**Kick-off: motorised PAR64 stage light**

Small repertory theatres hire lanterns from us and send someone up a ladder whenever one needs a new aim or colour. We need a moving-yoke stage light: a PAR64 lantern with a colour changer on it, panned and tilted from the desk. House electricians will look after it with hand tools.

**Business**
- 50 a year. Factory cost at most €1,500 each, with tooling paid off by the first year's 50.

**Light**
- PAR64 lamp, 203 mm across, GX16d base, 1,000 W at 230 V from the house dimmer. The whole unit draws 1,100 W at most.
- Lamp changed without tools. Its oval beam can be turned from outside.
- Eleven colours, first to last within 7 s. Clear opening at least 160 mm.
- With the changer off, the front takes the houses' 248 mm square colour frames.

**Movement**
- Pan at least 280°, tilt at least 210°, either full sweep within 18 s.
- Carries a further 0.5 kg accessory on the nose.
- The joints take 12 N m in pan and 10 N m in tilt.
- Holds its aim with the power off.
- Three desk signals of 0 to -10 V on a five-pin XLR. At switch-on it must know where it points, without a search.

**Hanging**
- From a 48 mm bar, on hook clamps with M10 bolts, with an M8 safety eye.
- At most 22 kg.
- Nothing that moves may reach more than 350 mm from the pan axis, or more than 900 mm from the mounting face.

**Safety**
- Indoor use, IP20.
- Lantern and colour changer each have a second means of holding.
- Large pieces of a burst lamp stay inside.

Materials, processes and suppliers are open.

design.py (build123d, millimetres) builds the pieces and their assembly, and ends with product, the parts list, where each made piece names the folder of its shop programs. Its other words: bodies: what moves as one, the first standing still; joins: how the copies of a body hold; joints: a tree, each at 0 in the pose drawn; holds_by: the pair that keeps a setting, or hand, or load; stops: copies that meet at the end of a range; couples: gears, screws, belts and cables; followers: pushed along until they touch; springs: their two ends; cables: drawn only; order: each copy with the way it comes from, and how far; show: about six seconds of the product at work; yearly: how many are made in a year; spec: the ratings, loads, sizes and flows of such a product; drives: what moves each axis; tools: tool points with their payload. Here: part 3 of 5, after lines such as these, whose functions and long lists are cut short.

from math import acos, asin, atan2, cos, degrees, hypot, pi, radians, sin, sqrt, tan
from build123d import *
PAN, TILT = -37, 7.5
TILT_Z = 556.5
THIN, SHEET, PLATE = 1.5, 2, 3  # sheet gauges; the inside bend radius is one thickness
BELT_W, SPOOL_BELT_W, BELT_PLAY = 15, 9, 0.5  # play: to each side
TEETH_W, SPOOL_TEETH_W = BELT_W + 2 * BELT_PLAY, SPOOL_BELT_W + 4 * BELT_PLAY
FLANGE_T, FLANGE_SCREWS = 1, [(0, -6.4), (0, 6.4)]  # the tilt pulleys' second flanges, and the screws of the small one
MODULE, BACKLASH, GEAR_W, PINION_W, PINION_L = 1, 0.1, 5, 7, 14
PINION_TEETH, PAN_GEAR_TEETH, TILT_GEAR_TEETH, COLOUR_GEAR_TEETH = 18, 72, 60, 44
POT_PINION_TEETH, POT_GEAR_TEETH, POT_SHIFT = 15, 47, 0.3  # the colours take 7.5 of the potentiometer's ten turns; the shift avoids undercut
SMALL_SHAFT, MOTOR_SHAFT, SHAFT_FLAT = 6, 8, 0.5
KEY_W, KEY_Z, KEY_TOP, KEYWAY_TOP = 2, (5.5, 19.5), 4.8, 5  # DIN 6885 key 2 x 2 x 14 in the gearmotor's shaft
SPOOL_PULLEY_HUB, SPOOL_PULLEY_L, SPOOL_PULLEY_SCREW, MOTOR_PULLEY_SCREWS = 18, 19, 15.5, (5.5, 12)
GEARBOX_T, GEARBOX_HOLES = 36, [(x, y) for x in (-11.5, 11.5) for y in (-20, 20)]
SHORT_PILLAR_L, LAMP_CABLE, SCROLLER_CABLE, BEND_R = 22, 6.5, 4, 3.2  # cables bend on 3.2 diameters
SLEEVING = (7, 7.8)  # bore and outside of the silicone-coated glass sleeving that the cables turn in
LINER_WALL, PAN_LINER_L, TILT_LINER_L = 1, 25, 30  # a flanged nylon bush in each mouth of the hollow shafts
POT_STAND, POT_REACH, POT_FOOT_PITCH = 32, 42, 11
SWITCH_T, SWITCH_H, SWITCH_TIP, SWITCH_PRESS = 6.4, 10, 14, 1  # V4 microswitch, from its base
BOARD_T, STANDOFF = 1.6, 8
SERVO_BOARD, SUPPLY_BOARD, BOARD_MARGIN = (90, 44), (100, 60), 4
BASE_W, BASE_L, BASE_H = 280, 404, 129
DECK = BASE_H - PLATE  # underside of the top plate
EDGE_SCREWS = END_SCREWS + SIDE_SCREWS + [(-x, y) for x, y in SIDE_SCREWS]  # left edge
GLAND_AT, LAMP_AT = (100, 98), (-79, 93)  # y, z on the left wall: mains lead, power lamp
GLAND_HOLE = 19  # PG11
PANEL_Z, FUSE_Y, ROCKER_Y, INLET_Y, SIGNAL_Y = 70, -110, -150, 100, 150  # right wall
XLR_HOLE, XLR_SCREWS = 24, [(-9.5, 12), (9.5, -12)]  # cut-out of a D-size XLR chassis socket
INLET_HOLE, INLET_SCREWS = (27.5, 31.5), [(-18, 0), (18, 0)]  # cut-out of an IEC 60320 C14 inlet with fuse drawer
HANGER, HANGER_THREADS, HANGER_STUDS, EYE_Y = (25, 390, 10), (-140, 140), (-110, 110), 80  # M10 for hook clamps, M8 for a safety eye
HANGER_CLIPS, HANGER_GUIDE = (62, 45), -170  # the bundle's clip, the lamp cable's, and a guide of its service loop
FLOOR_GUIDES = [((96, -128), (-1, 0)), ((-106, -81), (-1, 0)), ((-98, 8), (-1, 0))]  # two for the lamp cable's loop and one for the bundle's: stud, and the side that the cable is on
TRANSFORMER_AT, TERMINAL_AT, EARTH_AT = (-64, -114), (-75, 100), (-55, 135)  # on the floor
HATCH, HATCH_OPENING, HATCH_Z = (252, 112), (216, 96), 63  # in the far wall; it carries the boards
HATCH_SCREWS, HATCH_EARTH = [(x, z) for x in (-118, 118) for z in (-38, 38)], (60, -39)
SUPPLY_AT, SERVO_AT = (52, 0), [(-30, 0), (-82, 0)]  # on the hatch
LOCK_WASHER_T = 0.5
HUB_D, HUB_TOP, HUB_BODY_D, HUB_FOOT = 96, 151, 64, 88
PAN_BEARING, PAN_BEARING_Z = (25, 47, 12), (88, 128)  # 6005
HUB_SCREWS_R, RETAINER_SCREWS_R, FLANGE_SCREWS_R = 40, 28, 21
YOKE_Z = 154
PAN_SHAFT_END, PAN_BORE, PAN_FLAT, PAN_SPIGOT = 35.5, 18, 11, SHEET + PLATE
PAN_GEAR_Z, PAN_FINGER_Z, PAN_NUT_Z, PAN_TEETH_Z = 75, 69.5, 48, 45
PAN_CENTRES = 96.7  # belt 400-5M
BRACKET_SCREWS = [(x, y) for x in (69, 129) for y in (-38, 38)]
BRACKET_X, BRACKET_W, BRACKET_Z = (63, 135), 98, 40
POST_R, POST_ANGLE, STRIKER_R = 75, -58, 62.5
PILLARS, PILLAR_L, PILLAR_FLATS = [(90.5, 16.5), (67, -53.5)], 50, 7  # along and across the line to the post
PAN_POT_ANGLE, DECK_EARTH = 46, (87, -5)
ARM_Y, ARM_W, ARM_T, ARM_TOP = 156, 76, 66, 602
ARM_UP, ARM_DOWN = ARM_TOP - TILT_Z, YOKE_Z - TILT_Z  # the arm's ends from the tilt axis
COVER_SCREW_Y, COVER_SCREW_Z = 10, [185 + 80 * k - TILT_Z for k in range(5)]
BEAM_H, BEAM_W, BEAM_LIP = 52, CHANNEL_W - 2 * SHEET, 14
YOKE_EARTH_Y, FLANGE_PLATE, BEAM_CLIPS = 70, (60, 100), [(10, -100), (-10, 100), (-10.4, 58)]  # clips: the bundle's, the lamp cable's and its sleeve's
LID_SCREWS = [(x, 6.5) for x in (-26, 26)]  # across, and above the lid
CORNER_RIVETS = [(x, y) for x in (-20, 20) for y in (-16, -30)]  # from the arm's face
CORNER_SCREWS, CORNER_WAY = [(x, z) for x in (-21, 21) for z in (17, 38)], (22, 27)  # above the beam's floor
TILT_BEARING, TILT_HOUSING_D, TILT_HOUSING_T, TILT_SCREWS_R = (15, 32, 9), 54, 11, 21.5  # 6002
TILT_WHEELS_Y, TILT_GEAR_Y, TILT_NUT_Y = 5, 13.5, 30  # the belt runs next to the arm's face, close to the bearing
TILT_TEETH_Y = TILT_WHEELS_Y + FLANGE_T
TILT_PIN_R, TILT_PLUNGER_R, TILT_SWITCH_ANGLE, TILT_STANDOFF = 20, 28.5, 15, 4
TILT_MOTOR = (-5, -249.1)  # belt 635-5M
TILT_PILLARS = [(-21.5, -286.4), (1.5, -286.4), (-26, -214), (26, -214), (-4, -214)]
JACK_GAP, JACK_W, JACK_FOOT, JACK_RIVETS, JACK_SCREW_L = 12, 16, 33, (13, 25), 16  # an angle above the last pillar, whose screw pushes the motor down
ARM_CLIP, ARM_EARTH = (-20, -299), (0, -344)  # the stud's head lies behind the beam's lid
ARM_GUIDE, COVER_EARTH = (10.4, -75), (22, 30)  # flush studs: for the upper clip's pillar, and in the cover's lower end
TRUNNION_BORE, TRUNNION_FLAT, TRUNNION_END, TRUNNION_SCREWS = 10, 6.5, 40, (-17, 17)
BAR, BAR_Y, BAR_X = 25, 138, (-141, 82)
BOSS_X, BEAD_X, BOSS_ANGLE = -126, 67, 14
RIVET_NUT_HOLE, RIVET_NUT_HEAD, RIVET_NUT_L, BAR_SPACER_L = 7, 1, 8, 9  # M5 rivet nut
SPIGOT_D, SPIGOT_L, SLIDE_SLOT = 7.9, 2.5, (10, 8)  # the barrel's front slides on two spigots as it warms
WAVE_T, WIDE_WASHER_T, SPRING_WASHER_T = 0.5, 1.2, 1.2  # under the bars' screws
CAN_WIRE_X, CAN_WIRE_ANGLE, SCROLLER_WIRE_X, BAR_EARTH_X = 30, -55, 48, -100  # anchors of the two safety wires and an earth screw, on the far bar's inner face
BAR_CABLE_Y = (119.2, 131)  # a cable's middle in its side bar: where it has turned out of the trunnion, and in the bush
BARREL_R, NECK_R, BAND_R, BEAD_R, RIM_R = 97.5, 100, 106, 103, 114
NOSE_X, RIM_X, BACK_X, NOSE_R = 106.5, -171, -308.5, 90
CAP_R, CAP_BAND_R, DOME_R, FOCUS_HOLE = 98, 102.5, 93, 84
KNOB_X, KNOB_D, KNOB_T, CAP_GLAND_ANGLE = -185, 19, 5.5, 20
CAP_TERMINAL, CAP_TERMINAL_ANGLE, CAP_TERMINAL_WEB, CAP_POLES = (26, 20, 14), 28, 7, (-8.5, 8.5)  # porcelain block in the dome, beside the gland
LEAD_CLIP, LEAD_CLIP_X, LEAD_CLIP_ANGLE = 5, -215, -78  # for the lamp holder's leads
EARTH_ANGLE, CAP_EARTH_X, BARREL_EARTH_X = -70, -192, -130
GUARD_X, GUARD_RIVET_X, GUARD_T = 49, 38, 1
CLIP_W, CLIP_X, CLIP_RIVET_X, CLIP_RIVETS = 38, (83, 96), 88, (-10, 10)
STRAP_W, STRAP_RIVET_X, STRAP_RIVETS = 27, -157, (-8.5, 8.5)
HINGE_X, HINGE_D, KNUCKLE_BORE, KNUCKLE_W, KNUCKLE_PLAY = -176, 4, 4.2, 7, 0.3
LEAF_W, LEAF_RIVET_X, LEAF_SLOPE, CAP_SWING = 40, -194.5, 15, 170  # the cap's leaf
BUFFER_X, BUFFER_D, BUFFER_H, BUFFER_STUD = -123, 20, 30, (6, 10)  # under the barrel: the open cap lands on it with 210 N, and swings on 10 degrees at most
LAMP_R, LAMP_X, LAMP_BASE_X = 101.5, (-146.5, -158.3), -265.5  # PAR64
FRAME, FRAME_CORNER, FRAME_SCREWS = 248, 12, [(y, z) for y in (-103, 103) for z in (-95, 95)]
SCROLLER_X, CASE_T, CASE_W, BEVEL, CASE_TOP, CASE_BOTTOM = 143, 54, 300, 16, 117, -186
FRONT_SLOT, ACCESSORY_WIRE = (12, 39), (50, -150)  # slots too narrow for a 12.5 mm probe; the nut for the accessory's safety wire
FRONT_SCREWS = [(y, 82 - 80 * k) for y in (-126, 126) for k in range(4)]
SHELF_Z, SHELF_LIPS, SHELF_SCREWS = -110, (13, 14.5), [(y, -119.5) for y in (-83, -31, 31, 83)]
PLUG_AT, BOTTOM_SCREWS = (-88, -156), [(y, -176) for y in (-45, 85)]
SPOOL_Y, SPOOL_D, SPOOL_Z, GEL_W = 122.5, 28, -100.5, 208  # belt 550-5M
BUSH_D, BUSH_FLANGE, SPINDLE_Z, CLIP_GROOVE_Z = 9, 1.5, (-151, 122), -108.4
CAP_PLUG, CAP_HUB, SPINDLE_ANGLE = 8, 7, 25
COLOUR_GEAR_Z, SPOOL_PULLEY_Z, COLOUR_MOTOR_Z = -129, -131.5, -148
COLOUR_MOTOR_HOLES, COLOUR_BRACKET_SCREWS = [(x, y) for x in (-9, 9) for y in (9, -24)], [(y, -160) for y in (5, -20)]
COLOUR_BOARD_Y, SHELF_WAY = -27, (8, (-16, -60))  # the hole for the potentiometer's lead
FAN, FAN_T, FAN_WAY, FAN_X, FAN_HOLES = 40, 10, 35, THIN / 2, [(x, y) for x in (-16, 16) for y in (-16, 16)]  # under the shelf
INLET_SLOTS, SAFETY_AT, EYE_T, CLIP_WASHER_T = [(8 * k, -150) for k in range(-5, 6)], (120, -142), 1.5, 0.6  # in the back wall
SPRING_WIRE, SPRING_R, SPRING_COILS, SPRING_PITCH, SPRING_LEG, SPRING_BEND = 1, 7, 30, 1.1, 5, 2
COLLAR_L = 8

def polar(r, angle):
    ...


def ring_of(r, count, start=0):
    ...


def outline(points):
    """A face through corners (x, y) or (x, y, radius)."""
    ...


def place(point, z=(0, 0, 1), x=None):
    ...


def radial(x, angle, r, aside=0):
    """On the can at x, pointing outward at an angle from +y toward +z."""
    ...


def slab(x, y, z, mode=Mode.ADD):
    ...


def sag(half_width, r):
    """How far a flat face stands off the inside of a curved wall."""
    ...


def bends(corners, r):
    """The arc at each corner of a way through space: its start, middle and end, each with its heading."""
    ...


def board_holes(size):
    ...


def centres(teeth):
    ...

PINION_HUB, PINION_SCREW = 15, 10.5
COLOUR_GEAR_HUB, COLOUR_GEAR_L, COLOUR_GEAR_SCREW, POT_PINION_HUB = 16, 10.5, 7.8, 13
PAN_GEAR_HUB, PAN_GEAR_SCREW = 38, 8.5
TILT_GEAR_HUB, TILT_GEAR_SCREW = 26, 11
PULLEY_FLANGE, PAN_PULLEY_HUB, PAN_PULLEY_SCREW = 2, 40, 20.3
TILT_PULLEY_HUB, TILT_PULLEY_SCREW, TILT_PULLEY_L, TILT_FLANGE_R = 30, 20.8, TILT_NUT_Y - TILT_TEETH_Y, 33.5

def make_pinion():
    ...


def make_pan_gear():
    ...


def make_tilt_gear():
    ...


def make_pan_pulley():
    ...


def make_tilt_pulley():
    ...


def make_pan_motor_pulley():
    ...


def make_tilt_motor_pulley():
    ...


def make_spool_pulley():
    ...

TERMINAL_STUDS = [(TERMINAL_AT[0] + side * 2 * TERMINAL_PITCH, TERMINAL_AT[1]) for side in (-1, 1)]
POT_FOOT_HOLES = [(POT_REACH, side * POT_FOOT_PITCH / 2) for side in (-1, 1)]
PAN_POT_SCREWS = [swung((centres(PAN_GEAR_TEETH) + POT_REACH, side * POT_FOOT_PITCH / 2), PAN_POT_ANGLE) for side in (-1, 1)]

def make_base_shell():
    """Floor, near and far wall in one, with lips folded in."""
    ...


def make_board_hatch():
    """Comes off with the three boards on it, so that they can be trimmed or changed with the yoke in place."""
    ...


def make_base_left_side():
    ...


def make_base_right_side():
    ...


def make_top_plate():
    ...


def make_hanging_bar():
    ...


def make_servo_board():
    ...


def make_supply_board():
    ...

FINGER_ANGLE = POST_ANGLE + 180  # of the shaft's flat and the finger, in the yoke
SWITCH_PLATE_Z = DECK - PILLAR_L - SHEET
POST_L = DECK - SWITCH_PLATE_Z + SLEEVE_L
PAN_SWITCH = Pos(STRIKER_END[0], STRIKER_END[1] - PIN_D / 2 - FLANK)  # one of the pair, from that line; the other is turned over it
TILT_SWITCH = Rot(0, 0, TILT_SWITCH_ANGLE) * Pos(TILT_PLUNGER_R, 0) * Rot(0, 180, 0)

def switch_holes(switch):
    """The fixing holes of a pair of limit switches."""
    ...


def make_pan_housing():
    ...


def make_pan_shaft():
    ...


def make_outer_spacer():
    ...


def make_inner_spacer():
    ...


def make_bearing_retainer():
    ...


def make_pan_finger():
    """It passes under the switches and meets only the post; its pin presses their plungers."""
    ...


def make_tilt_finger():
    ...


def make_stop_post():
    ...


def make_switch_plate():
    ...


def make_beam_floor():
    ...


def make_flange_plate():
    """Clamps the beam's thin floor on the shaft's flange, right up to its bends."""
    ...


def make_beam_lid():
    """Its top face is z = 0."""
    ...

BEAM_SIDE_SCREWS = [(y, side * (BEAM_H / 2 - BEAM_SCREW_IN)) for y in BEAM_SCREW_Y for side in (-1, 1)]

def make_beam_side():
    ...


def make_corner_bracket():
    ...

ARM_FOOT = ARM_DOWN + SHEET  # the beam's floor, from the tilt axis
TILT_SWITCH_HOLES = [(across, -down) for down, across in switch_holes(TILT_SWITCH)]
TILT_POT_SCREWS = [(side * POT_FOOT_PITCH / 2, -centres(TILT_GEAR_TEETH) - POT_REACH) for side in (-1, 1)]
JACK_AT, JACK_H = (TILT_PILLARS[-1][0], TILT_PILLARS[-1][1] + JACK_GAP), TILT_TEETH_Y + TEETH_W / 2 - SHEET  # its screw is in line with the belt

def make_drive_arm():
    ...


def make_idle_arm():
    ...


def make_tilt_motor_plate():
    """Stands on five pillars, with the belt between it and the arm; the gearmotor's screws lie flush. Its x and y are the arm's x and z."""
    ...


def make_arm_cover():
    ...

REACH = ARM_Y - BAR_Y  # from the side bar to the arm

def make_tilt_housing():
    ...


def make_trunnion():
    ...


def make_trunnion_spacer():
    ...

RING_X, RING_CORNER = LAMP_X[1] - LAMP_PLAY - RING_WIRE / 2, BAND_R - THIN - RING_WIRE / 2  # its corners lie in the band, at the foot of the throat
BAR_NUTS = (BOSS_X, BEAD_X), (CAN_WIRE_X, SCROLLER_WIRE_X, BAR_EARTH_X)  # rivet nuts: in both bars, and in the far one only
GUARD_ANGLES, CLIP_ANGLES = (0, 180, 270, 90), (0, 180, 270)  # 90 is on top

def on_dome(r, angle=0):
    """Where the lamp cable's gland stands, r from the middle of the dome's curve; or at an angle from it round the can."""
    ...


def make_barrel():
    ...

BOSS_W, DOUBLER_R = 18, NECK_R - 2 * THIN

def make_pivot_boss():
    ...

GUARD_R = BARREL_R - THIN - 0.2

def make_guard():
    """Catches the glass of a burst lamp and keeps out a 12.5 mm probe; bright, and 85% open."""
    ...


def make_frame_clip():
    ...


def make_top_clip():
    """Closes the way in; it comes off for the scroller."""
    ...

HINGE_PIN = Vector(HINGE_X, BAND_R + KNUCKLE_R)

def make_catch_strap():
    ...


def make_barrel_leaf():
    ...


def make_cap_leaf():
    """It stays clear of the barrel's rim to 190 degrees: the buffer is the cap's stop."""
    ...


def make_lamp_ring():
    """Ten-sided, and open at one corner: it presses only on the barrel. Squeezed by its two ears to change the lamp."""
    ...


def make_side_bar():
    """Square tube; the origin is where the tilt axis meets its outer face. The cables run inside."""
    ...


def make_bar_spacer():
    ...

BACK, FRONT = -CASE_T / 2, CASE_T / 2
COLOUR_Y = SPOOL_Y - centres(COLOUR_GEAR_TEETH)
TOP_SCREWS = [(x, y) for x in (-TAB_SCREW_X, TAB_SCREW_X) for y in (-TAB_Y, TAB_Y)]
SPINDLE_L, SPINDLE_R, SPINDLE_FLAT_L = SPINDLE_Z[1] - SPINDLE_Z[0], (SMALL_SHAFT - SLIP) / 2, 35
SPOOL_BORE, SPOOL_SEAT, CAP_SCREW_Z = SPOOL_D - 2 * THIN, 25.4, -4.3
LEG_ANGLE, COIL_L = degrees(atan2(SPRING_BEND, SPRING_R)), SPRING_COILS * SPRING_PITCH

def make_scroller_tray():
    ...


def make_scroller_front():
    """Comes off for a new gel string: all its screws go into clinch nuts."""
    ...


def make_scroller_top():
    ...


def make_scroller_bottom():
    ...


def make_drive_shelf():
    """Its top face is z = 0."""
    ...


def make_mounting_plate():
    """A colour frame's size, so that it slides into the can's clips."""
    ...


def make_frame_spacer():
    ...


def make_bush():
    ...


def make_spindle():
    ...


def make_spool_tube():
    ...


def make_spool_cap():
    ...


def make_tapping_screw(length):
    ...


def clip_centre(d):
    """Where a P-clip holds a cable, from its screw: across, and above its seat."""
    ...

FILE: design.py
def make_lamp_holder():
    back = LAMP_BASE_X
    with BuildPart() as part:
        revolve(outline([(back, 0), (back, 24, 2), (back - 20, 24, 4), (back - 20, 0)]), Axis.X)
        for y in (-8, 8):
            slab((back - 13, back), (y - 0.48, y + 0.48), (-4, 4), Mode.SUBTRACT)
    return part.part


def make_gel_string():
    """The roll on each spool, and the frame between them."""
    roll = SPOOL_D / 2 + 1.2
    with BuildPart() as part:
        with BuildSketch():
            with Locations((0, -SPOOL_Y), (0, SPOOL_Y)):
                Circle(roll)
                Circle(SPOOL_D / 2 + 0.02, mode=Mode.SUBTRACT)
            with Locations((roll - 0.2, 0)):
                Rectangle(0.2, 2 * SPOOL_Y)
        extrude(amount=GEL_W - 1)
    return part.part


# ================================================================ sleeving on the cables that twist
SLEEVE_ACROSS, SLEEVE_HIGH = clip_centre(SLEEVING[1])
MOTOR_Y = SHEET + SHORT_PILLAR_L + PLATE  # the tilt motor plate's outer face
BEAM_WAY_Z, LOW_WAY_Y, HIGH_WAY_Y = YOKE_Z + SHEET + SHORT_PILLAR_L + SLEEVE_HIGH, MOTOR_Y + SLEEVE_HIGH, SHEET + PILLAR_L + SLEEVE_HIGH
GROMMET_Z, LOW_WAY_X, IN_GROMMET_X = ARM_FOOT + CORNER_WAY[1], ARM_CLIP[0] - SLEEVE_ACROSS, -3.5
# the corners of each way: in the yoke, in the far arm, and in the head
PAN_WAY = [(0, 0, PAN_SHAFT_END - 2), (0, 0, BEAM_WAY_Z), (0, BEAM_CLIPS[1][1] - 12, BEAM_WAY_Z)]
ARM_WAY = [(0, BEAM_CLIPS[1][1] + 10 - ARM_Y, GROMMET_Z - 0.7), (IN_GROMMET_X, -14, GROMMET_Z - 1.5), (IN_GROMMET_X, LOW_WAY_Y, GROMMET_Z - 1.5), (LOW_WAY_X, LOW_WAY_Y, ARM_CLIP[1] - 31),
           (LOW_WAY_X, LOW_WAY_Y, ARM_CLIP[1] + 17), (LOW_WAY_X, 45, -205), (0, HIGH_WAY_Y, ARM_GUIDE[1] - 25), (0, HIGH_WAY_Y, 0), (0, TILT_NUT_Y, 0)]
FAR_BAR_WAY, NEAR_BAR_WAY = [[(side * x, -side * y, 0) for x, y in ((0, BAR_Y + 7), (0, BAR_CABLE_Y[0]), (35, BAR_CABLE_Y[0]), (60, BAR_CABLE_Y[1]), (end, BAR_CABLE_Y[1]))]
                             for side, end in ((-1, 5 - BAR_X[0]), (1, BAR_X[1] + 10))]
NEAR_BAR_WAY += [(BAR_X[1] + 17, -BAR_CABLE_Y[1], -5)]


def sleeving(corners, cable, liner=None):
    """It follows its cable's bends. liner: the middle of a trunnion's liners."""
    corners = [Vector(corner) for corner in corners]
    arcs = [[point for point, _ in arc] for arc in bends(corners, BEND_R * cable)]
    with BuildPart() as part:
        with BuildLine() as way:
            for arc in arcs:
                ThreePointArc(*arc)
            for start, end in zip([corners[0]] + [arc[-1] for arc in arcs], [arc[0] for arc in arcs] + [corners[-1]]):
                Line(start, end)
        with BuildSketch(place(corners[0], corners[1] - corners[0])):
            Circle(SLEEVING[1] / 2)
            Circle(SLEEVING[0] / 2, mode=Mode.SUBTRACT)
        sweep(path=way.wire())
        if liner is not None:
            with Locations((0, liner, 0)):
                Box(BAR, 2 * (TILT_LINER_L + LINER_WALL + 0.3), BAR, mode=Mode.SUBTRACT)
    return part.part


def make_pan_sleeve():
    """Keeps the lamp cable on the pan axis, and apart from the low-voltage cables that wind round it."""
    return sleeving(PAN_WAY, LAMP_CABLE)


def make_arm_sleeve():
    return sleeving(ARM_WAY, LAMP_CABLE, TRUNNION_END - TILT_LINER_L)


def make_bar_sleeve():
    return sleeving(FAR_BAR_WAY, LAMP_CABLE, ARM_Y + TRUNNION_END - TILT_LINER_L)


def make_lead_sleeve():
    """On the scroller's cable; its end hangs out of the near bar."""
    return sleeving(NEAR_BAR_WAY, SCROLLER_CABLE, TILT_LINER_L - TRUNNION_END - ARM_Y)


# ================================================================ where each copy stands
PLACES = {}
UP, DOWN, X, Y = (0, 0, 1), (0, 0, -1), (1, 0, 0), (0, 1, 0)
BASE = Location()
YOKE = Rot(0, 0, PAN)
HEAD = YOKE * Pos(0, 0, TILT_Z) * Rot(0, TILT, 0)
CASE = HEAD * Pos(SCROLLER_X, 0, 0)
FAR, NEAR = ARMS = [YOKE * Rot(0, 0, a) * Pos(0, ARM_Y, TILT_Z) for a in (0, 180)]
BARS = [HEAD * Rot(a, 0, 0) * Pos(0, BAR_Y, 0) for a in (0, 180)]
AXLES = [bar * place((0, REACH, 0), Y, X) for bar in BARS]  # turn with the head; z outward from the arm's face
WALLS = [arm * place((0, 0, 0), Y, DOWN) for arm in ARMS]  # the same, fast to the arms; x downward
FLIP = Rot(180, 0, 0)


def stand(name, body, *places):
    PLACES.setdefault(name, []).extend((body, where) for where in places)
    return places[0]


def spot(frame, *point):
    return (frame * Pos(*point)).position


def way(frame, *direction):
    return spot(frame, *direction) - frame.position

def in_mesh(wheel, teeth, point, other):
    """The place of a gear at point, its teeth in the gaps of wheel."""
    at = (wheel.inverse() * Pos(point)).position
    angle = degrees(atan2(at.Y, at.X))
    return wheel * Pos(at) * Rot(0, 0, angle + 180 + (angle * teeth + 180) / other)


def set_screw(name, body, hub, z, seat, length):
    stand(name, body, hub * place((seat + length, 0, z), X))


def keyed(name, body, where, screw, z, seat, length):
    """A wheel with its set screw on the shaft's flat."""
    set_screw(screw, body, where, z, seat, length)
    return stand(name, body, where)


def potentiometer(body, turning, face, wheel, nut_z):
    """face: the case's front; its shaft turns with wheel."""
    stand("Potentiometer", body, face)
    stand("Potentiometer nut", body, face * Pos(0, 0, nut_z))
    stand("Potentiometer shaft", turning, place(face.position, way(face, *UP), way(wheel, *X)))


def motor_pulley(name, body, where):
    for z in MOTOR_PULLEY_SCREWS:
        set_screw("Motor set screw", body, where, z, KEY_TOP, 3)
    return stand(name, body, where)


def limit_switches(body, axis, face, switch, standoff):
    """A pair on standoffs of that height, or on the face itself; they lie to both sides of its x axis."""
    pair = [face * Pos(0, 0, standoff + SWITCH_T / 2) * turned_over * switch for turned_over in (BASE, FLIP)]
    for end, where in zip(("low", "high"), pair):
        stand("Limit switch", body, where)
        stand("Switch plunger", f"{axis} {end} plunger", where)
    stand(f"{axis.capitalize()} switch screw", body, *[face * Pos(*at, standoff + SWITCH_T) for at in switch_holes(switch)])
    return pair


def cable_clip(name, body, seat):
    stand("Cable clip screw", body, seat * Pos(0, 0, 2))
    return stand(name, body, seat)


def board(name, body, frame, size):
    """frame: the outer face of the sheet that carries it."""
    stand("Standoff", body, *[frame * Pos(*at) for at in board_holes(size)])
    stand("Board screw", body, *[frame * Pos(*at, STANDOFF + BOARD_T) for at in board_holes(size)])
    return stand(name, body, frame * Pos(0, 0, STANDOFF))


def earth_point(body, face):
    """A nut on a toothed washer, on bare metal."""
    stand("Earth washer", body, face)
    return stand("Earth nut", body, face * Pos(0, 0, LOCK_WASHER_T))


def wire_eye(seat):
    stand("Clip washer", "head", seat * Pos(0, 0, EYE_T))
    stand("Wire eye screw", "head", seat * Pos(0, 0, EYE_T + CLIP_WASHER_T))
    return stand("Wire eye", "head", seat)


SMALL_SEAT, REAR = SMALL_SHAFT / 2 - SHAFT_FLAT, (-1, 0, 0)
CLIP_KINDS = ("Bundle clip", REAR), ("Lamp cable clip", X), ("Sleeve clip", X)  # they hold mains and low voltage apart

# ---- base
for name in ("Base shell", "Base left side", "Base right side"):
    stand(name, "base", BASE)
stand("Clinch nut M4", "base", *[place((*at, DECK - THIN), DOWN) for at in EDGE_SCREWS])
stand("Top plate", "base", Pos(0, 0, DECK))
stand("Top plate screw", "base", *[Pos(*at, BASE_H) for at in EDGE_SCREWS])
stand("Hanging bar", "base", Pos(0, 0, THIN))
stand("Hanger stud", "base", *[Pos(0, y, 0) for y in HANGER_STUDS])
stand("Hanger nut", "base", *[Pos(0, y, THIN + HANGER[2]) for y in HANGER_STUDS])
BASE_CLIPS = [cable_clip(name, "base", place((0, y, THIN + HANGER[2]), UP, toward)) for (name, toward), y in zip(CLIP_KINDS, HANGER_CLIPS)]
LOOP_GUIDES = [cable_clip("Cable guide", "base", place((0, HANGER_GUIDE, THIN + HANGER[2]), UP, (0, -1, 0)))]
for at, side in FLOOR_GUIDES:
    LOOP_GUIDES.append(stand("Cable guide", "base", place((*at, THIN), UP, side)))
    stand("Guide stud", "base", Pos(*at, 0))
    stand("Guide nut", "base", Pos(*at, THIN + 2))
TRANSFORMER = stand("Transformer", "base", Pos(*TRANSFORMER_AT, THIN))
stand("Transformer stud", "base", Pos(*TRANSFORMER_AT, 0))
stand("Transformer washer", "base", TRANSFORMER * Pos(0, 0, 34))
stand("Transformer nut", "base", TRANSFORMER * Pos(0, 0, 36))
stand("Terminal block", "base", Pos(*TERMINAL_AT, THIN))
stand("Terminal stud", "base", *[Pos(*at, 0) for at in TERMINAL_STUDS])
stand("Terminal nut", "base", *[Pos(*at, THIN + 5) for at in TERMINAL_STUDS])
HATCH_FACE = stand("Board hatch", "base", place((0, BASE_L / 2 + THIN, HATCH_Z), (0, -1, 0), X))
stand("Hatch nut", "base", *[HATCH_FACE * Pos(*at, 2 * THIN) for at in HATCH_SCREWS])
stand("Hatch screw", "base", *[HATCH_FACE * Pos(*at) * FLIP for at in HATCH_SCREWS])
stand("Earth stud", "base", Pos(*EARTH_AT, 0), HATCH_FACE * Pos(*HATCH_EARTH))
FLOOR_STUD, HATCH_STUD, DECK_STUD = [earth_point("base", face) for face in (Pos(*EARTH_AT, THIN), HATCH_FACE * Pos(*HATCH_EARTH, THIN), place((*DECK_EARTH, DECK), DOWN))]
stand("Earth screw", "base", Pos(*DECK_EARTH, BASE_H))
SUPPLY = board("Supply board", "base", HATCH_FACE * Pos(*SUPPLY_AT), SUPPLY_BOARD)
PAN_BOARD, TILT_BOARD = [board("Servo board", "base", HATCH_FACE * Pos(*at) * Rot(0, 0, -90), SERVO_BOARD) for at in SERVO_AT]
BEHIND = Pos(0, 0, -THIN) * FLIP  # the inner face of a wall
MAINS_GLAND = stand("Cable gland", "base", place((-BASE_W / 2, *GLAND_AT), (-1, 0, 0), Y))
stand("Gland nut", "base", MAINS_GLAND * BEHIND)
POWER_LAMP = stand("Power indicator", "base", place((-BASE_W / 2, *LAMP_AT), (-1, 0, 0), Y))
stand("Indicator nut", "base", POWER_LAMP * BEHIND)
FUSE, ROCKER, INLET, SIGNAL = [place((BASE_W / 2, y, PANEL_Z), X, Y) for y in (FUSE_Y, ROCKER_Y, INLET_Y, SIGNAL_Y)]
stand("Fuse holder", "base", FUSE)
stand("Fuse holder nut", "base", FUSE * BEHIND)
stand("Mains switch", "base", ROCKER)
stand("Lamp inlet", "base", INLET)
stand("Signal socket", "base", SIGNAL)
stand("Socket screw", "base", *[INLET * Pos(*at, 3) for at in INLET_SCREWS], *[SIGNAL * Pos(*at, 2) for at in XLR_SCREWS])

# ---- pan joint
SHAFT = YOKE * Rot(0, 0, FINGER_ANGLE)
STOP = Rot(0, 0, POST_ANGLE)
stand("Pan housing", "base", Pos(0, 0, HUB_FOOT))
stand("Hub screw", "base", *[place((*at, DECK), DOWN) for at in ring_of(HUB_SCREWS_R, 4)])
stand("Pan bearing outer ring", "base", *[Pos(0, 0, z) for z in PAN_BEARING_Z])
stand("Pan bearing inner ring", "yoke", *[Pos(0, 0, z) for z in PAN_BEARING_Z])
stand("Outer spacer", "base", Pos(0, 0, HUB_FOOT + PAN_BEARING[2]))
stand("Inner spacer", "yoke", Pos(0, 0, HUB_FOOT + PAN_BEARING[2]))
stand("Bearing retainer", "base", Pos(0, 0, HUB_FOOT - SHEET))
stand("Retainer screw", "base", *[place((*at, HUB_FOOT - SHEET), DOWN) for at in ring_of(RETAINER_SCREWS_R, 4)])
stand("Pan shaft", "yoke", SHAFT * Pos(0, 0, PAN_SHAFT_END))
stand("Pan liner", "yoke", Pos(0, 0, PAN_SHAFT_END) * FLIP, Pos(0, 0, YOKE_Z + PAN_SPIGOT))
stand("Pan lining", "yoke", Pos(0, 0, PAN_SHAFT_END + PAN_LINER_L))
stand("Pan sleeve", "yoke", YOKE)
PAN_WHEEL = keyed("Pan gear", "yoke", SHAFT * Pos(0, 0, PAN_GEAR_Z), "Pan set screw", PAN_GEAR_SCREW, PAN_FLAT, 8)
stand("Pan finger", "yoke", SHAFT * Pos(0, 0, PAN_FINGER_Z))
stand("Striker pin", "yoke", SHAFT * Pos(STRIKER_R, 0, PAN_FINGER_Z))
keyed("Pan pulley", "yoke", SHAFT * Pos(0, 0, PAN_TEETH_Z), "Pan set screw", PAN_PULLEY_SCREW, PAN_FLAT, 8)
stand("Pan lock nut", "yoke", SHAFT * Pos(0, 0, PAN_NUT_Z) * FLIP)
PAN_MOTOR = Pos(PAN_CENTRES, 0, BRACKET_Z)
stand("Pan motor bracket", "base", PAN_MOTOR)
stand("Clinch nut M4", "base", *[place((*at, DECK - SHEET), DOWN) for at in BRACKET_SCREWS])
stand("Bracket screw", "base", *[Pos(*at, BASE_H) for at in BRACKET_SCREWS])
stand("Gearmotor", "base", PAN_MOTOR)
stand("Gearmotor shaft", "pan motor", PAN_MOTOR)
stand("Gearmotor screw", "base", *[PAN_MOTOR * Pos(*at, SHEET) for at in GEARBOX_HOLES])
motor_pulley("Pan motor pulley", "pan motor", Pos(PAN_CENTRES, 0, PAN_TEETH_Z))
stand("Pan belt", "base", Pos(0, 0, PAN_TEETH_Z + BELT_PLAY))
PAN_POT_AT = polar(centres(PAN_GEAR_TEETH), PAN_POT_ANGLE)
PAN_POT_FOOT = stand("Potentiometer bracket", "base", place((*PAN_POT_AT, DECK), DOWN, polar(1, PAN_POT_ANGLE)))
stand("Potentiometer bracket screw", "base", *[Pos(*at, BASE_H) for at in PAN_POT_SCREWS])
stand("Bracket nut", "base", *[PAN_POT_FOOT * Pos(*at, SHEET) for at in POT_FOOT_HOLES])
PAN_POT = PAN_POT_FOOT * Pos(0, 0, POT_STAND - SHEET)
PAN_PINION = keyed("Pinion", "pan pot", in_mesh(PAN_WHEEL, PAN_GEAR_TEETH, (*PAN_POT_AT, PAN_GEAR_Z - 1.5), PINION_TEETH), "Gear set screw", PINION_SCREW, SMALL_SEAT, 5)
potentiometer("base", "pan pot", PAN_POT, PAN_PINION, SHEET)
stand("Stop post", "base", STOP * Pos(POST_R, 0, DECK - POST_L))
stand("Stop post screw", "base", STOP * Pos(POST_R, 0, BASE_H))
stand("Stop sleeve", "base", STOP * Pos(POST_R, 0, DECK - POST_L))
stand("Pillar", "base", *[STOP * Pos(*at, DECK - PILLAR_L) for at in PILLARS])
stand("Pillar screw", "base", *[STOP * Pos(*at, BASE_H) for at in PILLARS], *[STOP * Pos(*at, SWITCH_PLATE_Z) * FLIP for at in PILLARS])
stand("Switch plate", "base", STOP * Pos(0, 0, SWITCH_PLATE_Z))
PAN_SWITCHES = limit_switches("base", "pan", STOP * Pos(0, 0, SWITCH_PLATE_Z + SHEET), PAN_SWITCH, 0)

# ---- yoke
BEAM = stand("Beam floor", "yoke", YOKE * Pos(0, 0, YOKE_Z))
stand("Flange plate", "yoke", BEAM * Pos(0, 0, SHEET))
stand("Flange screw", "yoke", *[BEAM * Pos(*at, SHEET + PLATE) for at in ring_of(FLANGE_SCREWS_R, 4, 45)])
stand("Earth screw", "yoke", BEAM * Pos(0, YOKE_EARTH_Y, 0) * FLIP)
BEAM_STUD = earth_point("yoke", BEAM * Pos(0, YOKE_EARTH_Y, SHEET))
stand("Short pillar", "yoke", *[BEAM * Pos(*at, SHEET) for at in BEAM_CLIPS])
stand("Short pillar screw", "yoke", *[BEAM * Pos(*at) * FLIP for at in BEAM_CLIPS])
YOKE_CLIPS = [cable_clip(name, "yoke", BEAM * place((*at, SHEET + SHORT_PILLAR_L), UP, toward)) for (name, toward), at in zip(CLIP_KINDS, BEAM_CLIPS)]
stand("Beam lid", "yoke", BEAM * Pos(0, 0, BEAM_H))
for side in (1, -1):
    plate = stand("Beam side", "yoke", BEAM * place((side * BEAM_W / 2, 0, BEAM_H / 2), (side, 0, 0), Y))
    stand("Beam screw", "yoke", *[plate * Pos(*at, SHEET) for at in BEAM_SIDE_SCREWS])
stand("Drive arm", "yoke", FAR)
stand("Idle arm", "yoke", NEAR)
for arm, wall, axle, bar in zip(ARMS, WALLS, AXLES, BARS):
    corner = stand("Corner bracket", "yoke", arm * Pos(0, 0, ARM_FOOT))
    stand("Corner rivet", "yoke", *[corner * Pos(*at, PLATE) for at in CORNER_RIVETS])
    stand("Arm grommet", "yoke", corner * place((0, -PLATE, CORNER_WAY[1]), Y))
    stand("Corner nut", "yoke", *[corner * place((x, -PLATE, z), (0, -1, 0)) for x, z in CORNER_SCREWS])
    stand("Lid nut", "yoke", *[arm * place((x, SHEET, ARM_DOWN + BEAM_H + z), Y) for x, z in LID_SCREWS])
    stand("Arm screw", "yoke", *[corner * place((x, SHEET, z), Y) for x, z in CORNER_SCREWS])
    stand("Lid screw", "yoke", *[arm * place((x, -SHEET, ARM_DOWN + BEAM_H + z), (0, -1, 0)) for x, z in LID_SCREWS])
    stand("Arm cover", "yoke", arm)
    stand("Cover screw", "yoke", *[arm * place((side * ARM_W / 2, COVER_SCREW_Y, z), (side, 0, 0)) for side in (-1, 1) for z in COVER_SCREW_Z])
    stand("Tilt housing", "yoke", wall * FLIP)
    stand("Housing screw", "yoke", *[wall * Pos(*at, SHEET) for at in ring_of(TILT_SCREWS_R, 4, 45)])
    stand("Tilt bearing outer ring", "yoke", wall * FLIP)
    stand("Tilt bearing inner ring", "head", wall * FLIP)
    stand("Side bar", "head", bar)
    stand("Trunnion", "head", axle * Pos(0, 0, -REACH))
    stand("Trunnion washer", "head", *[axle * Pos(x, 0, -REACH - SHEET) * FLIP for x in TRUNNION_SCREWS])  # its teeth bond the trunnion to the bar
    stand("Trunnion screw", "head", *[axle * Pos(x, 0, -REACH - SHEET - LOCK_WASHER_T) * FLIP for x in TRUNNION_SCREWS])
    stand("Tilt liner", "head", axle * Pos(0, 0, -REACH - SHEET) * FLIP, axle * Pos(0, 0, TRUNNION_END))
    stand("Trunnion spacer", "head", axle)
    stand("Tilt lock nut", "head", axle * Pos(0, 0, TILT_NUT_Y))
    stand("Rivet nut", "head", *[bar * place((x, -BAR, 0), (0, -1, 0)) for x in BAR_NUTS[0]])
    for name, x in zip(("Bar spacer", "Slide spacer"), BAR_NUTS[0]):
        stand(name, "head", bar * place((x, -BAR - RIVET_NUT_HEAD, 0), (0, -1, 0)))

# ---- tilt drive in the far arm
stand("Tilt flange", "head", AXLES[0] * Pos(0, 0, TILT_WHEELS_Y))
keyed("Tilt pulley", "head", AXLES[0] * Pos(0, 0, TILT_TEETH_Y), "Tilt set screw", TILT_PULLEY_SCREW, TRUNNION_FLAT, 6)
MOTOR_PLATE = stand("Tilt motor plate", "yoke", FAR * place((0, MOTOR_Y, 0), (0, -1, 0), X))
stand("Short pillar", "yoke", *[MOTOR_PLATE * Pos(*at, PLATE) for at in TILT_PILLARS])
stand("Short pillar screw", "yoke", *[MOTOR_PLATE * Pos(*at) * FLIP for at in TILT_PILLARS])
stand("Tilt motor screw", "yoke", *[MOTOR_PLATE * Pos(*at, MOTOR_Y) for at in TILT_PILLARS])
TILT_DRIVE = stand("Gearmotor", "yoke", MOTOR_PLATE * Pos(*TILT_MOTOR) * Rot(0, 0, 180))
stand("Gearmotor shaft", "tilt motor", TILT_DRIVE)
stand("Flush gearmotor screw", "yoke", *[TILT_DRIVE * Pos(*at, PLATE) for at in GEARBOX_HOLES])
MOTOR_FLANGE = stand("Motor flange", "tilt motor", motor_pulley("Tilt motor pulley", "tilt motor", TILT_DRIVE * Pos(0, 0, MOTOR_Y - TILT_TEETH_Y - TEETH_W)) * FLIP)
stand("Motor flange screw", "tilt motor", *[MOTOR_FLANGE * Pos(*at, FLANGE_T) for at in FLANGE_SCREWS])
stand("Tilt belt", "yoke", FAR * place((0, TILT_TEETH_Y + BELT_PLAY, 0), Y, (TILT_MOTOR[0], 0, TILT_MOTOR[1])))
JACK = stand("Jack bracket", "yoke", FAR * place((JACK_AT[0], SHEET, JACK_AT[1]), Y, UP))
stand("Jack rivet", "yoke", *[JACK * Pos(x, 0, SHEET) for x in JACK_RIVETS])
stand("Jack nut", "yoke", JACK * place((0, 0, JACK_H), REAR))
stand("Jack lock nut", "yoke", JACK * place((SHEET, 0, JACK_H), X))
stand("Jack screw", "yoke", JACK * place((JACK_SCREW_L - JACK_GAP + PILLAR_FLATS / 2, 0, JACK_H), X))
stand("Clinch nut M4", "yoke", MOTOR_PLATE * Pos(*ARM_CLIP, PLATE))
cable_clip("Sleeve clip", "yoke", MOTOR_PLATE * Pos(*ARM_CLIP) * Rot(0, 180, 0))
GUIDE_FOOT = stand("Guide stud", "yoke", FAR * place((ARM_GUIDE[0], 0, ARM_GUIDE[1]), Y, REAR))
cable_clip("Sleeve clip", "yoke", stand("Guide pillar", "yoke", GUIDE_FOOT * Pos(0, 0, SHEET)) * Pos(0, 0, PILLAR_L))
stand("Arm sleeve", "yoke", FAR)
ARM_FACE = stand("Earth stud", "yoke", FAR * place((ARM_EARTH[0], 0, ARM_EARTH[1]), Y, DOWN))
ARM_STUD = earth_point("yoke", ARM_FACE * Pos(0, 0, SHEET))

# ---- limit switches, stop and potentiometer in the near arm
stand("Stop pin", "yoke", WALLS[1] * Pos(TILT_PIN_R, 0, -9))
TILT_SWITCHES = limit_switches("yoke", "tilt", WALLS[1], TILT_SWITCH, TILT_STANDOFF)
stand("Switch standoff", "yoke", *[NEAR * place((x, 0, z), Y) for x, z in TILT_SWITCH_HOLES])
stand("Tilt finger", "head", AXLES[1] * Pos(0, 0, TILT_WHEELS_Y))
TILT_WHEEL = keyed("Tilt gear", "head", AXLES[1] * Pos(0, 0, TILT_GEAR_Y), "Tilt set screw", TILT_GEAR_SCREW, TRUNNION_FLAT, 6)
TILT_POT_FOOT = stand("Potentiometer bracket", "yoke", WALLS[1] * Pos(centres(TILT_GEAR_TEETH), 0, SHEET))
stand("Potentiometer bracket screw", "yoke", *[NEAR * place((x, 0, z), (0, -1, 0)) for x, z in TILT_POT_SCREWS])
stand("Bracket nut", "yoke", *[TILT_POT_FOOT * Pos(*at, SHEET) for at in POT_FOOT_HOLES])
TILT_POT = TILT_POT_FOOT * Pos(0, 0, POT_STAND) * FLIP
TILT_PINION = keyed("Pinion", "tilt pot", in_mesh(TILT_WHEEL, TILT_GEAR_TEETH, spot(WALLS[1], centres(TILT_GEAR_TEETH), 0, TILT_GEAR_Y + GEAR_W - PINION_W), PINION_TEETH),
                    "Gear set screw", PINION_SCREW, SMALL_SEAT, 5)
potentiometer("yoke", "tilt pot", TILT_POT, TILT_PINION, SHEET)

# ---- can
BOSS_GRIP, GUARD_GRIP = PLATE + 2 * THIN + 0.05, BARREL_R - GUARD_R + GUARD_T
CLIP_GRIP, STRAP_GRIP, LEAD_CLIP_GRIP = 2 * THIN + 0.8, THIN + SHEET + 0.6, THIN + 2.15  # flat feet on the curved wall
stand("Barrel", "head", HEAD)
stand("Can cap", "cap", HEAD)
stand("Guard", "head", HEAD * place((GUARD_X, 0, 0), (-1, 0, 0), Y))
stand("Guard rivet", "head", *[HEAD * radial(GUARD_RIVET_X, a, BARREL_R) for a in GUARD_ANGLES])
for a in (0, 180):
    stand("Pivot boss", "head", HEAD * Pos(BOSS_X, 0, 0) * Rot(a, 0, 0))
    stand("Boss rivet", "head", *[HEAD * radial(BOSS_X, a + side * BOSS_ANGLE, NECK_R + PLATE) for side in (-1, 1)])
    stand("Boss doubler", "head", HEAD * Pos(BOSS_X, 0, 0) * Rot(a, 0, 0))
    spigot_end = HEAD * radial(BEAD_X, a, BEAD_R - SPIGOT_L) * FLIP
    stand("Slide wave washer", "head", spigot_end * Pos(0, 0, -WAVE_T))
    stand("Slide washer", "head", spigot_end)
    for name, seat in (("Rear bar screw", HEAD * radial(BOSS_X, a, DOUBLER_R - sag(5.5, DOUBLER_R)) * FLIP), ("Front bar screw", spigot_end * Pos(0, 0, WIDE_WASHER_T))):
        stand("Bar lock washer", "head", seat)
        stand(name, "head", seat * Pos(0, 0, SPRING_WASHER_T))
for a in CLIP_ANGLES:
    stand("Frame clip", "head", HEAD * Rot(a, 0, 0))
    stand("Clip rivet", "head", *[HEAD * radial(CLIP_RIVET_X, a, BARREL_R + THIN, aside) for aside in CLIP_RIVETS])
ON_TOP, BELOW = HEAD * Rot(90, 0, 0), HEAD * Rot(270, 0, 0)
stand("Top clip", "head", ON_TOP)
stand("Clip pad", "head", BELOW, ON_TOP)
stand("Clinch nut M5", "head", HEAD * radial(CLIP_RIVET_X, 90, BARREL_R - THIN - sag(4.35, BARREL_R)) * FLIP)
TOP_CLIP_FOOT = stand("Clip washer", "head", HEAD * radial(CLIP_RIVET_X, 90, BARREL_R + THIN))
stand("Top clip screw", "head", TOP_CLIP_FOOT * Pos(0, 0, CLIP_WASHER_T))
stand("Catch strap", "head", ON_TOP)
stand("Strap rivet", "head", *[HEAD * radial(STRAP_RIVET_X, 90, BAND_R + SHEET, aside) for aside in STRAP_RIVETS])
CATCH = stand("Catch sleeve", "head", HEAD * radial(KNOB_X, 90, BAND_R + SHEET))
stand("Catch knob", "catch", CATCH)
for name, body, x, r in (("Barrel leaf", "head", STRAP_RIVET_X, BAND_R), ("Cap leaf", "cap", LEAF_RIVET_X, CAP_BAND_R)):
    stand(name, body, BELOW)
    stand("Leaf rivet", body, *[HEAD * radial(x, 270, r + SHEET - STRAP_GRIP, aside) * FLIP for aside in STRAP_RIVETS])
CAP_HINGE = stand("Hinge rivet", "head", HEAD * place((HINGE_X, -STRAP_W / 2, -HINGE_PIN.Y), (0, -1, 0)))
BUFFER = stand("Cap buffer", "head", HEAD * radial(BUFFER_X, 270, NECK_R))
stand("Buffer stud", "head", BUFFER)
stand("Buffer nut", "head", BUFFER * Pos(0, 0, -THIN - sag(5, NECK_R)) * FLIP)
stand("Bar bush", "head", *[bar * place((x, -BAR / 2, 0), end, Y) for bar, x, end in zip(BARS, BAR_X, (REAR, X))])
stand("Bar plug", "head", *[bar * place((x, -BAR / 2, 0), end, Y) for bar, x, end in zip(BARS, BAR_X[::-1], (X, REAR))])
stand("Bar sleeve", "head", HEAD)
stand("Lead sleeve", "head", HEAD)
stand("Lamp", "head", HEAD)
stand("Lamp holder", "head", HEAD)
stand("Lamp ring", "head", HEAD * place((RING_X, 0, 0), X, UP))
CAP_GLAND = stand("Lamp gland", "cap", HEAD * on_dome(DOME_R + THIN - sag(GLAND_HOLE / 2, CAP_R)))
stand("Lamp gland nut", "cap", HEAD * on_dome(DOME_R - sag(12.2, CAP_R)) * FLIP)
TERMINAL_NUT = stand("Cap terminal nut", "cap", HEAD * on_dome(DOME_R - sag(4, DOME_R), CAP_TERMINAL_ANGLE) * FLIP)
CAP_BLOCK = stand("Cap terminal", "cap", TERMINAL_NUT * Pos(0, 0, 2))
stand("Cap terminal screw", "cap", CAP_BLOCK * Pos(0, 0, CAP_TERMINAL_WEB))
CAP_CLIP = stand("Lead clip", "cap", HEAD * radial(LEAD_CLIP_X, LEAD_CLIP_ANGLE, CAP_R + 2 - LEAD_CLIP_GRIP) * Rot(0, 180, 0))
stand("Lead clip rivet", "cap", HEAD * radial(LEAD_CLIP_X, LEAD_CLIP_ANGLE, CAP_R))
CAN_EARTHS = [(body, HEAD * radial(x, EARTH_ANGLE, r), r) for body, x, r in (("cap", CAP_EARTH_X, CAP_BAND_R), ("head", BARREL_EARTH_X, NECK_R))]
CAP_SCREW, BARREL_SCREW = [stand("Earth screw", body, outside) for body, outside, _ in CAN_EARTHS]
CAP_STUD, _ = [earth_point(body, outside * Pos(0, 0, -THIN - sag(4, r)) * FLIP) for body, outside, r in CAN_EARTHS]

# ---- scroller
stand("Scroller tray", "head", CASE)
stand("Scroller front", "head", CASE)
stand("Scroller top", "head", CASE * Pos(0, 0, CASE_TOP))
stand("Scroller bottom", "head", CASE * Pos(0, 0, CASE_BOTTOM))
SHELF = stand("Drive shelf", "head", CASE * Pos(0, 0, SHELF_Z))
stand("Shelf grommet", "head", SHELF * Pos(*SHELF_WAY[1], -SHEET))
FAN_SEAT = stand("Fan", "head", SHELF * Pos(FAN_X, 0, -SHEET))
stand("Fan nut", "head", *[FAN_SEAT * Pos(*at, SHEET) for at in FAN_HOLES])
stand("Fan screw", "head", *[FAN_SEAT * Pos(*at, -FAN_T) * FLIP for at in FAN_HOLES])
SAFETY_EYE = wire_eye(CASE * place((BACK, *SAFETY_AT), REAR, (0, -1, 0)))
stand("Clinch nut M5", "head", SAFETY_EYE * Pos(0, 0, -THIN) * FLIP)
stand("Shelf screw", "head", *[CASE * place((BACK, *at), REAR) for at in SHELF_SCREWS])
stand("Bottom screw", "head", *[CASE * place((BACK, *at), REAR) for at in BOTTOM_SCREWS])
stand("Top screw", "head", *[CASE * Pos(*at, CASE_TOP + SHEET) for at in TOP_SCREWS[:2]])
stand("Front screw", "head", *[CASE * place((FRONT + THIN, *at), X) for at in FRONT_SCREWS + SHELF_SCREWS], *[CASE * Pos(*at, CASE_TOP + SHEET) for at in TOP_SCREWS[2:]])
stand("Front nut", "head", *[CASE * place((FRONT - t, *at), REAR) for t, spots in ((THIN, FRONT_SCREWS), (SHEET, SHELF_SCREWS)) for at in spots],
      *[CASE * Pos(*at, CASE_TOP - THIN) * FLIP for at in TOP_SCREWS[2:]])
stand("Mounting plate", "head", HEAD * place((NOSE_X, 0, 0), X, Y))
stand("Frame spacer", "head", *[HEAD * place((NOSE_X + THIN, *at), X) for at in FRAME_SCREWS])
stand("Frame screw", "head", *[HEAD * place((NOSE_X, *at), REAR) for at in FRAME_SCREWS])
stand("Clinch nut M4", "head", *[CASE * place((BACK + THIN, *at), X) for at in FRAME_SCREWS])
SOCKET = stand("Scroller socket", "head", CASE * place((BACK, *PLUG_AT), REAR, (0, -1, 0)))
stand("Socket screw", "head", *[SOCKET * Pos(*at, 2) for at in XLR_SCREWS])
stand("Scroller plug", "head", SOCKET)
stand("Plug boot", "head", SOCKET)
COLOUR_BOARD = board("Servo board", "head", CASE * Pos(2, COLOUR_BOARD_Y, CASE_BOTTOM) * Rot(0, 0, -90), SERVO_BOARD)
stand("Bush", "head", *[SHELF * Pos(0, y, 0) for y in (SPOOL_Y, -SPOOL_Y)], *[CASE * Pos(0, y, CASE_TOP) * FLIP for y in (SPOOL_Y, -SPOOL_Y)])
stand("Gel string", "head", CASE * Pos(0, 0, SPOOL_Z + 0.5))  # its ends are taped to the spools, and it runs from one roll to the other
SPOOLS = [CASE * Pos(0, side * SPOOL_Y, 0) * Rot(0, 0, -side * SPINDLE_ANGLE) for side in (1, -1)]
SPOOL_PINIONS = []

for spool, spindle, drum, pinion, turned_by in zip(SPOOLS, ("drive spool", "sprung spindle"), ("drive spool", "sprung spool"), ("Pinion", "Pot pinion"), (0, 180 + LEG_ANGLE)):
    stand("Spindle", spindle, spool * Pos(0, 0, SPINDLE_Z[0]))
    stand("Spindle clip", spindle, spool * Pos(0, 0, CLIP_GROOVE_Z + 0.02) * Rot(0, 0, 180))
    SPOOL_PINIONS.append(keyed(pinion, spindle, spool * Pos(0, 0, COLOUR_GEAR_Z - 0.5), "Gear set screw", PINION_SCREW, SMALL_SEAT, 5))
    stand("Belt washer", spindle, spool * Pos(0, 0, SPOOL_PULLEY_Z))
    keyed("Spool pulley", spindle, spool * Pos(0, 0, SPOOL_PULLEY_Z) * FLIP, "Pulley set screw", SPOOL_PULLEY_SCREW, SMALL_SEAT, 5)
    stand("Spool tube", drum, spool * Pos(0, 0, SPOOL_Z))
    stand("Spool cap", drum, spool * Pos(0, 0, SPOOL_Z) * Rot(0, 0, turned_by), spool * Pos(0, 0, SPOOL_Z + GEL_W) * FLIP)
for _, cap in PLACES["Spool cap"][:2]:
    set_screw("Cap set screw", "drive spool", cap, CAP_SCREW_Z, SPINDLE_R, 4)
SPRING = stand("Tension spring", "sprung spindle", SPOOLS[1] * Pos(0, 0, SPOOL_Z + CAP_PLUG + SPRING_BEND + 0.5))
keyed("Spring collar", "sprung spindle", SPRING * Pos(0, 0, COIL_L + SPRING_BEND + 0.5) * Rot(0, 0, 180 - LEG_ANGLE), "Gear set screw", COLLAR_L / 2, SPINDLE_R, 5)
stand("Spool belt", "head", CASE * Pos(0, -SPOOL_Y, SPOOL_PULLEY_Z - (SPOOL_TEETH_W + SPOOL_BELT_W) / 2) * Rot(0, 0, 90))
MOTOR_WHEEL, POT_WHEEL = [keyed(name, body, in_mesh(pinion, few, spot(CASE, 0, side * COLOUR_Y, COLOUR_GEAR_Z), many), "Gear set screw", COLOUR_GEAR_SCREW, SMALL_SEAT, 5)
                          for name, body, pinion, side, few, many in (("Colour gear", "colour motor", SPOOL_PINIONS[0], 1, PINION_TEETH, COLOUR_GEAR_TEETH),
                                                                      ("Pot gear", "colour pot", SPOOL_PINIONS[1], -1, POT_PINION_TEETH, POT_GEAR_TEETH))]
COLOUR_DRIVE = stand("Colour gearmotor", "head", CASE * Pos(0, COLOUR_Y, COLOUR_MOTOR_Z))
stand("Colour gearmotor shaft", "colour motor", MOTOR_WHEEL * Pos(0, 0, COLOUR_MOTOR_Z - COLOUR_GEAR_Z))
stand("Colour motor bracket", "head", COLOUR_DRIVE)
stand("Colour motor screw", "head", *[COLOUR_DRIVE * Pos(*at, SHEET) for at in COLOUR_MOTOR_HOLES])
stand("Colour bracket screw", "head", *[CASE * place((BACK, COLOUR_Y + y, z), REAR) for y, z in COLOUR_BRACKET_SCREWS])
stand("Bracket nut", "head", *[CASE * place((BACK + THIN + SHEET, COLOUR_Y + y, z), X) for y, z in COLOUR_BRACKET_SCREWS])
COLOUR_POT = SHELF * place((0, -COLOUR_Y, 0), DOWN, REAR)
potentiometer("head", "colour pot", COLOUR_POT, POT_WHEEL, SHEET)

# ---- safety wires of can and scroller, and the earth of the far bar and the arms' covers
stand("Rivet nut", "head", *[BARS[0] * place((x, -BAR, 0), (0, -1, 0)) for x in BAR_NUTS[1]])
*ANCHORS, BAR_EARTH = [BARS[0] * place((x, -BAR - RIVET_NUT_HEAD, 0), (0, -1, 0), DOWN) for x in BAR_NUTS[1]]
CAN_ANCHOR, SCROLLER_ANCHOR, CAN_EYE = map(wire_eye, [*ANCHORS, HEAD * radial(CAN_WIRE_X, CAN_WIRE_ANGLE, BARREL_R) * Rot(0, 0, -90)])
stand("Clinch nut M5", "head", CAN_EYE * Pos(0, 0, -THIN - sag(4.35, BARREL_R)) * FLIP)
stand("Clinch nut M5", "head", CASE * place((FRONT, *ACCESSORY_WIRE), REAR))
stand("Clinch nut M4", "head", *[CASE * place((FRONT, *at), REAR) for at in FRAME_SCREWS])  # for the accessory's plate
stand("Clip washer", "head", BAR_EARTH)
stand("Bar earth screw", "head", BAR_EARTH * Pos(0, 0, CLIP_WASHER_T))
COVER_STUDS = [earth_point("yoke", stand("Earth stud", "yoke", arm * Pos(*COVER_EARTH, ARM_DOWN)) * Pos(0, 0, THIN)) for arm in ARMS]


def copies(name, piece):
    return [where * piece for _, where in PLACES[name]]


if __name__ == "__main__":
    tapping = make_tapping_screw(6.5)
    assembly = Compound(children=[
        *copies("Base shell", make_base_shell()),  # Base shell
        *copies("Base left side", make_base_left_side()),  # Base left side
        *copies("Base right side", make_base_right_side()),  # Base right side
        *copies("Board hatch", make_board_hatch()),  # Board hatch
        *copies("Top plate", make_top_plate()),  # Top plate
        *copies("Hanging bar", make_hanging_bar()),  # Hanging bar
        *copies("Supply board", make_supply_board()),  # Supply board
        *copies("Servo board", make_servo_board()),  # Servo board
        *copies("Pan housing", make_pan_housing()),  # Pan housing
        *copies("Pan shaft", make_pan_shaft()),  # Pan shaft
        *copies("Outer spacer", make_outer_spacer()),  # Outer spacer
        *copies("Inner spacer", make_inner_spacer()),  # Inner spacer
        *copies("Bearing retainer", make_bearing_retainer()),  # Bearing retainer
        *copies("Pan gear", make_pan_gear()),  # Pan gear
        *copies("Pan finger", make_pan_finger()),  # Pan finger
        *copies("Pan pulley", make_pan_pulley()),  # Pan pulley
        *copies("Pan motor pulley", make_pan_motor_pulley()),  # Pan motor pulley
        *copies("Pinion", make_pinion()),  # Pinion
        *copies("Stop post", make_stop_post()),  # Stop post
        *copies("Switch plate", make_switch_plate()),  # Switch plate
        *copies("Beam floor", make_beam_floor()),  # Beam floor
        *copies("Flange plate", make_flange_plate()),  # Flange plate
        *copies("Beam lid", make_beam_lid()),  # Beam lid
        *copies("Beam side", make_beam_side()),  # Beam side
        *copies("Corner bracket", make_corner_bracket()),  # Corner bracket
        *copies("Drive arm", make_drive_arm()),  # Drive arm
        *copies("Idle arm", make_idle_arm()),  # Idle arm
        *copies("Tilt motor plate", make_tilt_motor_plate()),  # Tilt motor plate
        *copies("Arm cover", make_arm_cover()),  # Arm cover
        *copies("Tilt housing", make_tilt_housing()),  # Tilt housing
        *copies("Trunnion", make_trunnion()),  # Trunnion
        *copies("Trunnion spacer", make_trunnion_spacer()),  # Trunnion spacer
        *copies("Tilt finger", make_tilt_finger()),  # Tilt finger
        *copies("Tilt pulley", make_tilt_pulley()),  # Tilt pulley
        *copies("Tilt motor pulley", make_tilt_motor_pulley()),  # Tilt motor pulley
        *copies("Tilt gear", make_tilt_gear()),  # Tilt gear
        *copies("Side bar", make_side_bar()),  # Side bar
        *copies("Bar spacer", make_bar_spacer()),  # Bar spacer
        *copies("Barrel", make_barrel()),  # Barrel
        *copies("Guard", make_guard()),  # Guard
        *copies("Pivot boss", make_pivot_boss()),  # Pivot boss
        *copies("Frame clip", make_frame_clip()),  # Frame clip
        *copies("Top clip", make_top_clip()),  # Top clip
        *copies("Catch strap", make_catch_strap()),  # Catch strap
        *copies("Barrel leaf", make_barrel_leaf()),  # Barrel leaf
        *copies("Cap leaf", make_cap_leaf()),  # Cap leaf
        *copies("Lamp ring", make_lamp_ring()),  # Lamp ring
        *copies("Scroller tray", make_scroller_tray()),  # Scroller tray
        *copies("Scroller front", make_scroller_front()),  # Scroller front
        *copies("Scroller top", make_scroller_top()),  # Scroller top
        *copies("Scroller bottom", make_scroller_bottom()),  # Scroller bottom
        *copies("Drive shelf", make_drive_shelf()),  # Drive shelf
        *copies("Mounting plate", make_mounting_plate()),  # Mounting plate
        *copies("Frame spacer", make_frame_spacer()),  # Frame spacer
        *copies("Bush", make_bush()),  # Bush
        *copies("Spindle", make_spindle()),  # Spindle
        *copies("Spool tube", make_spool_tube()),  # Spool tube
        *copies("Spool cap", make_spool_cap()),  # Spool cap
        *copies("Spool pulley", make_spool_pulley()),  # Spool pulley
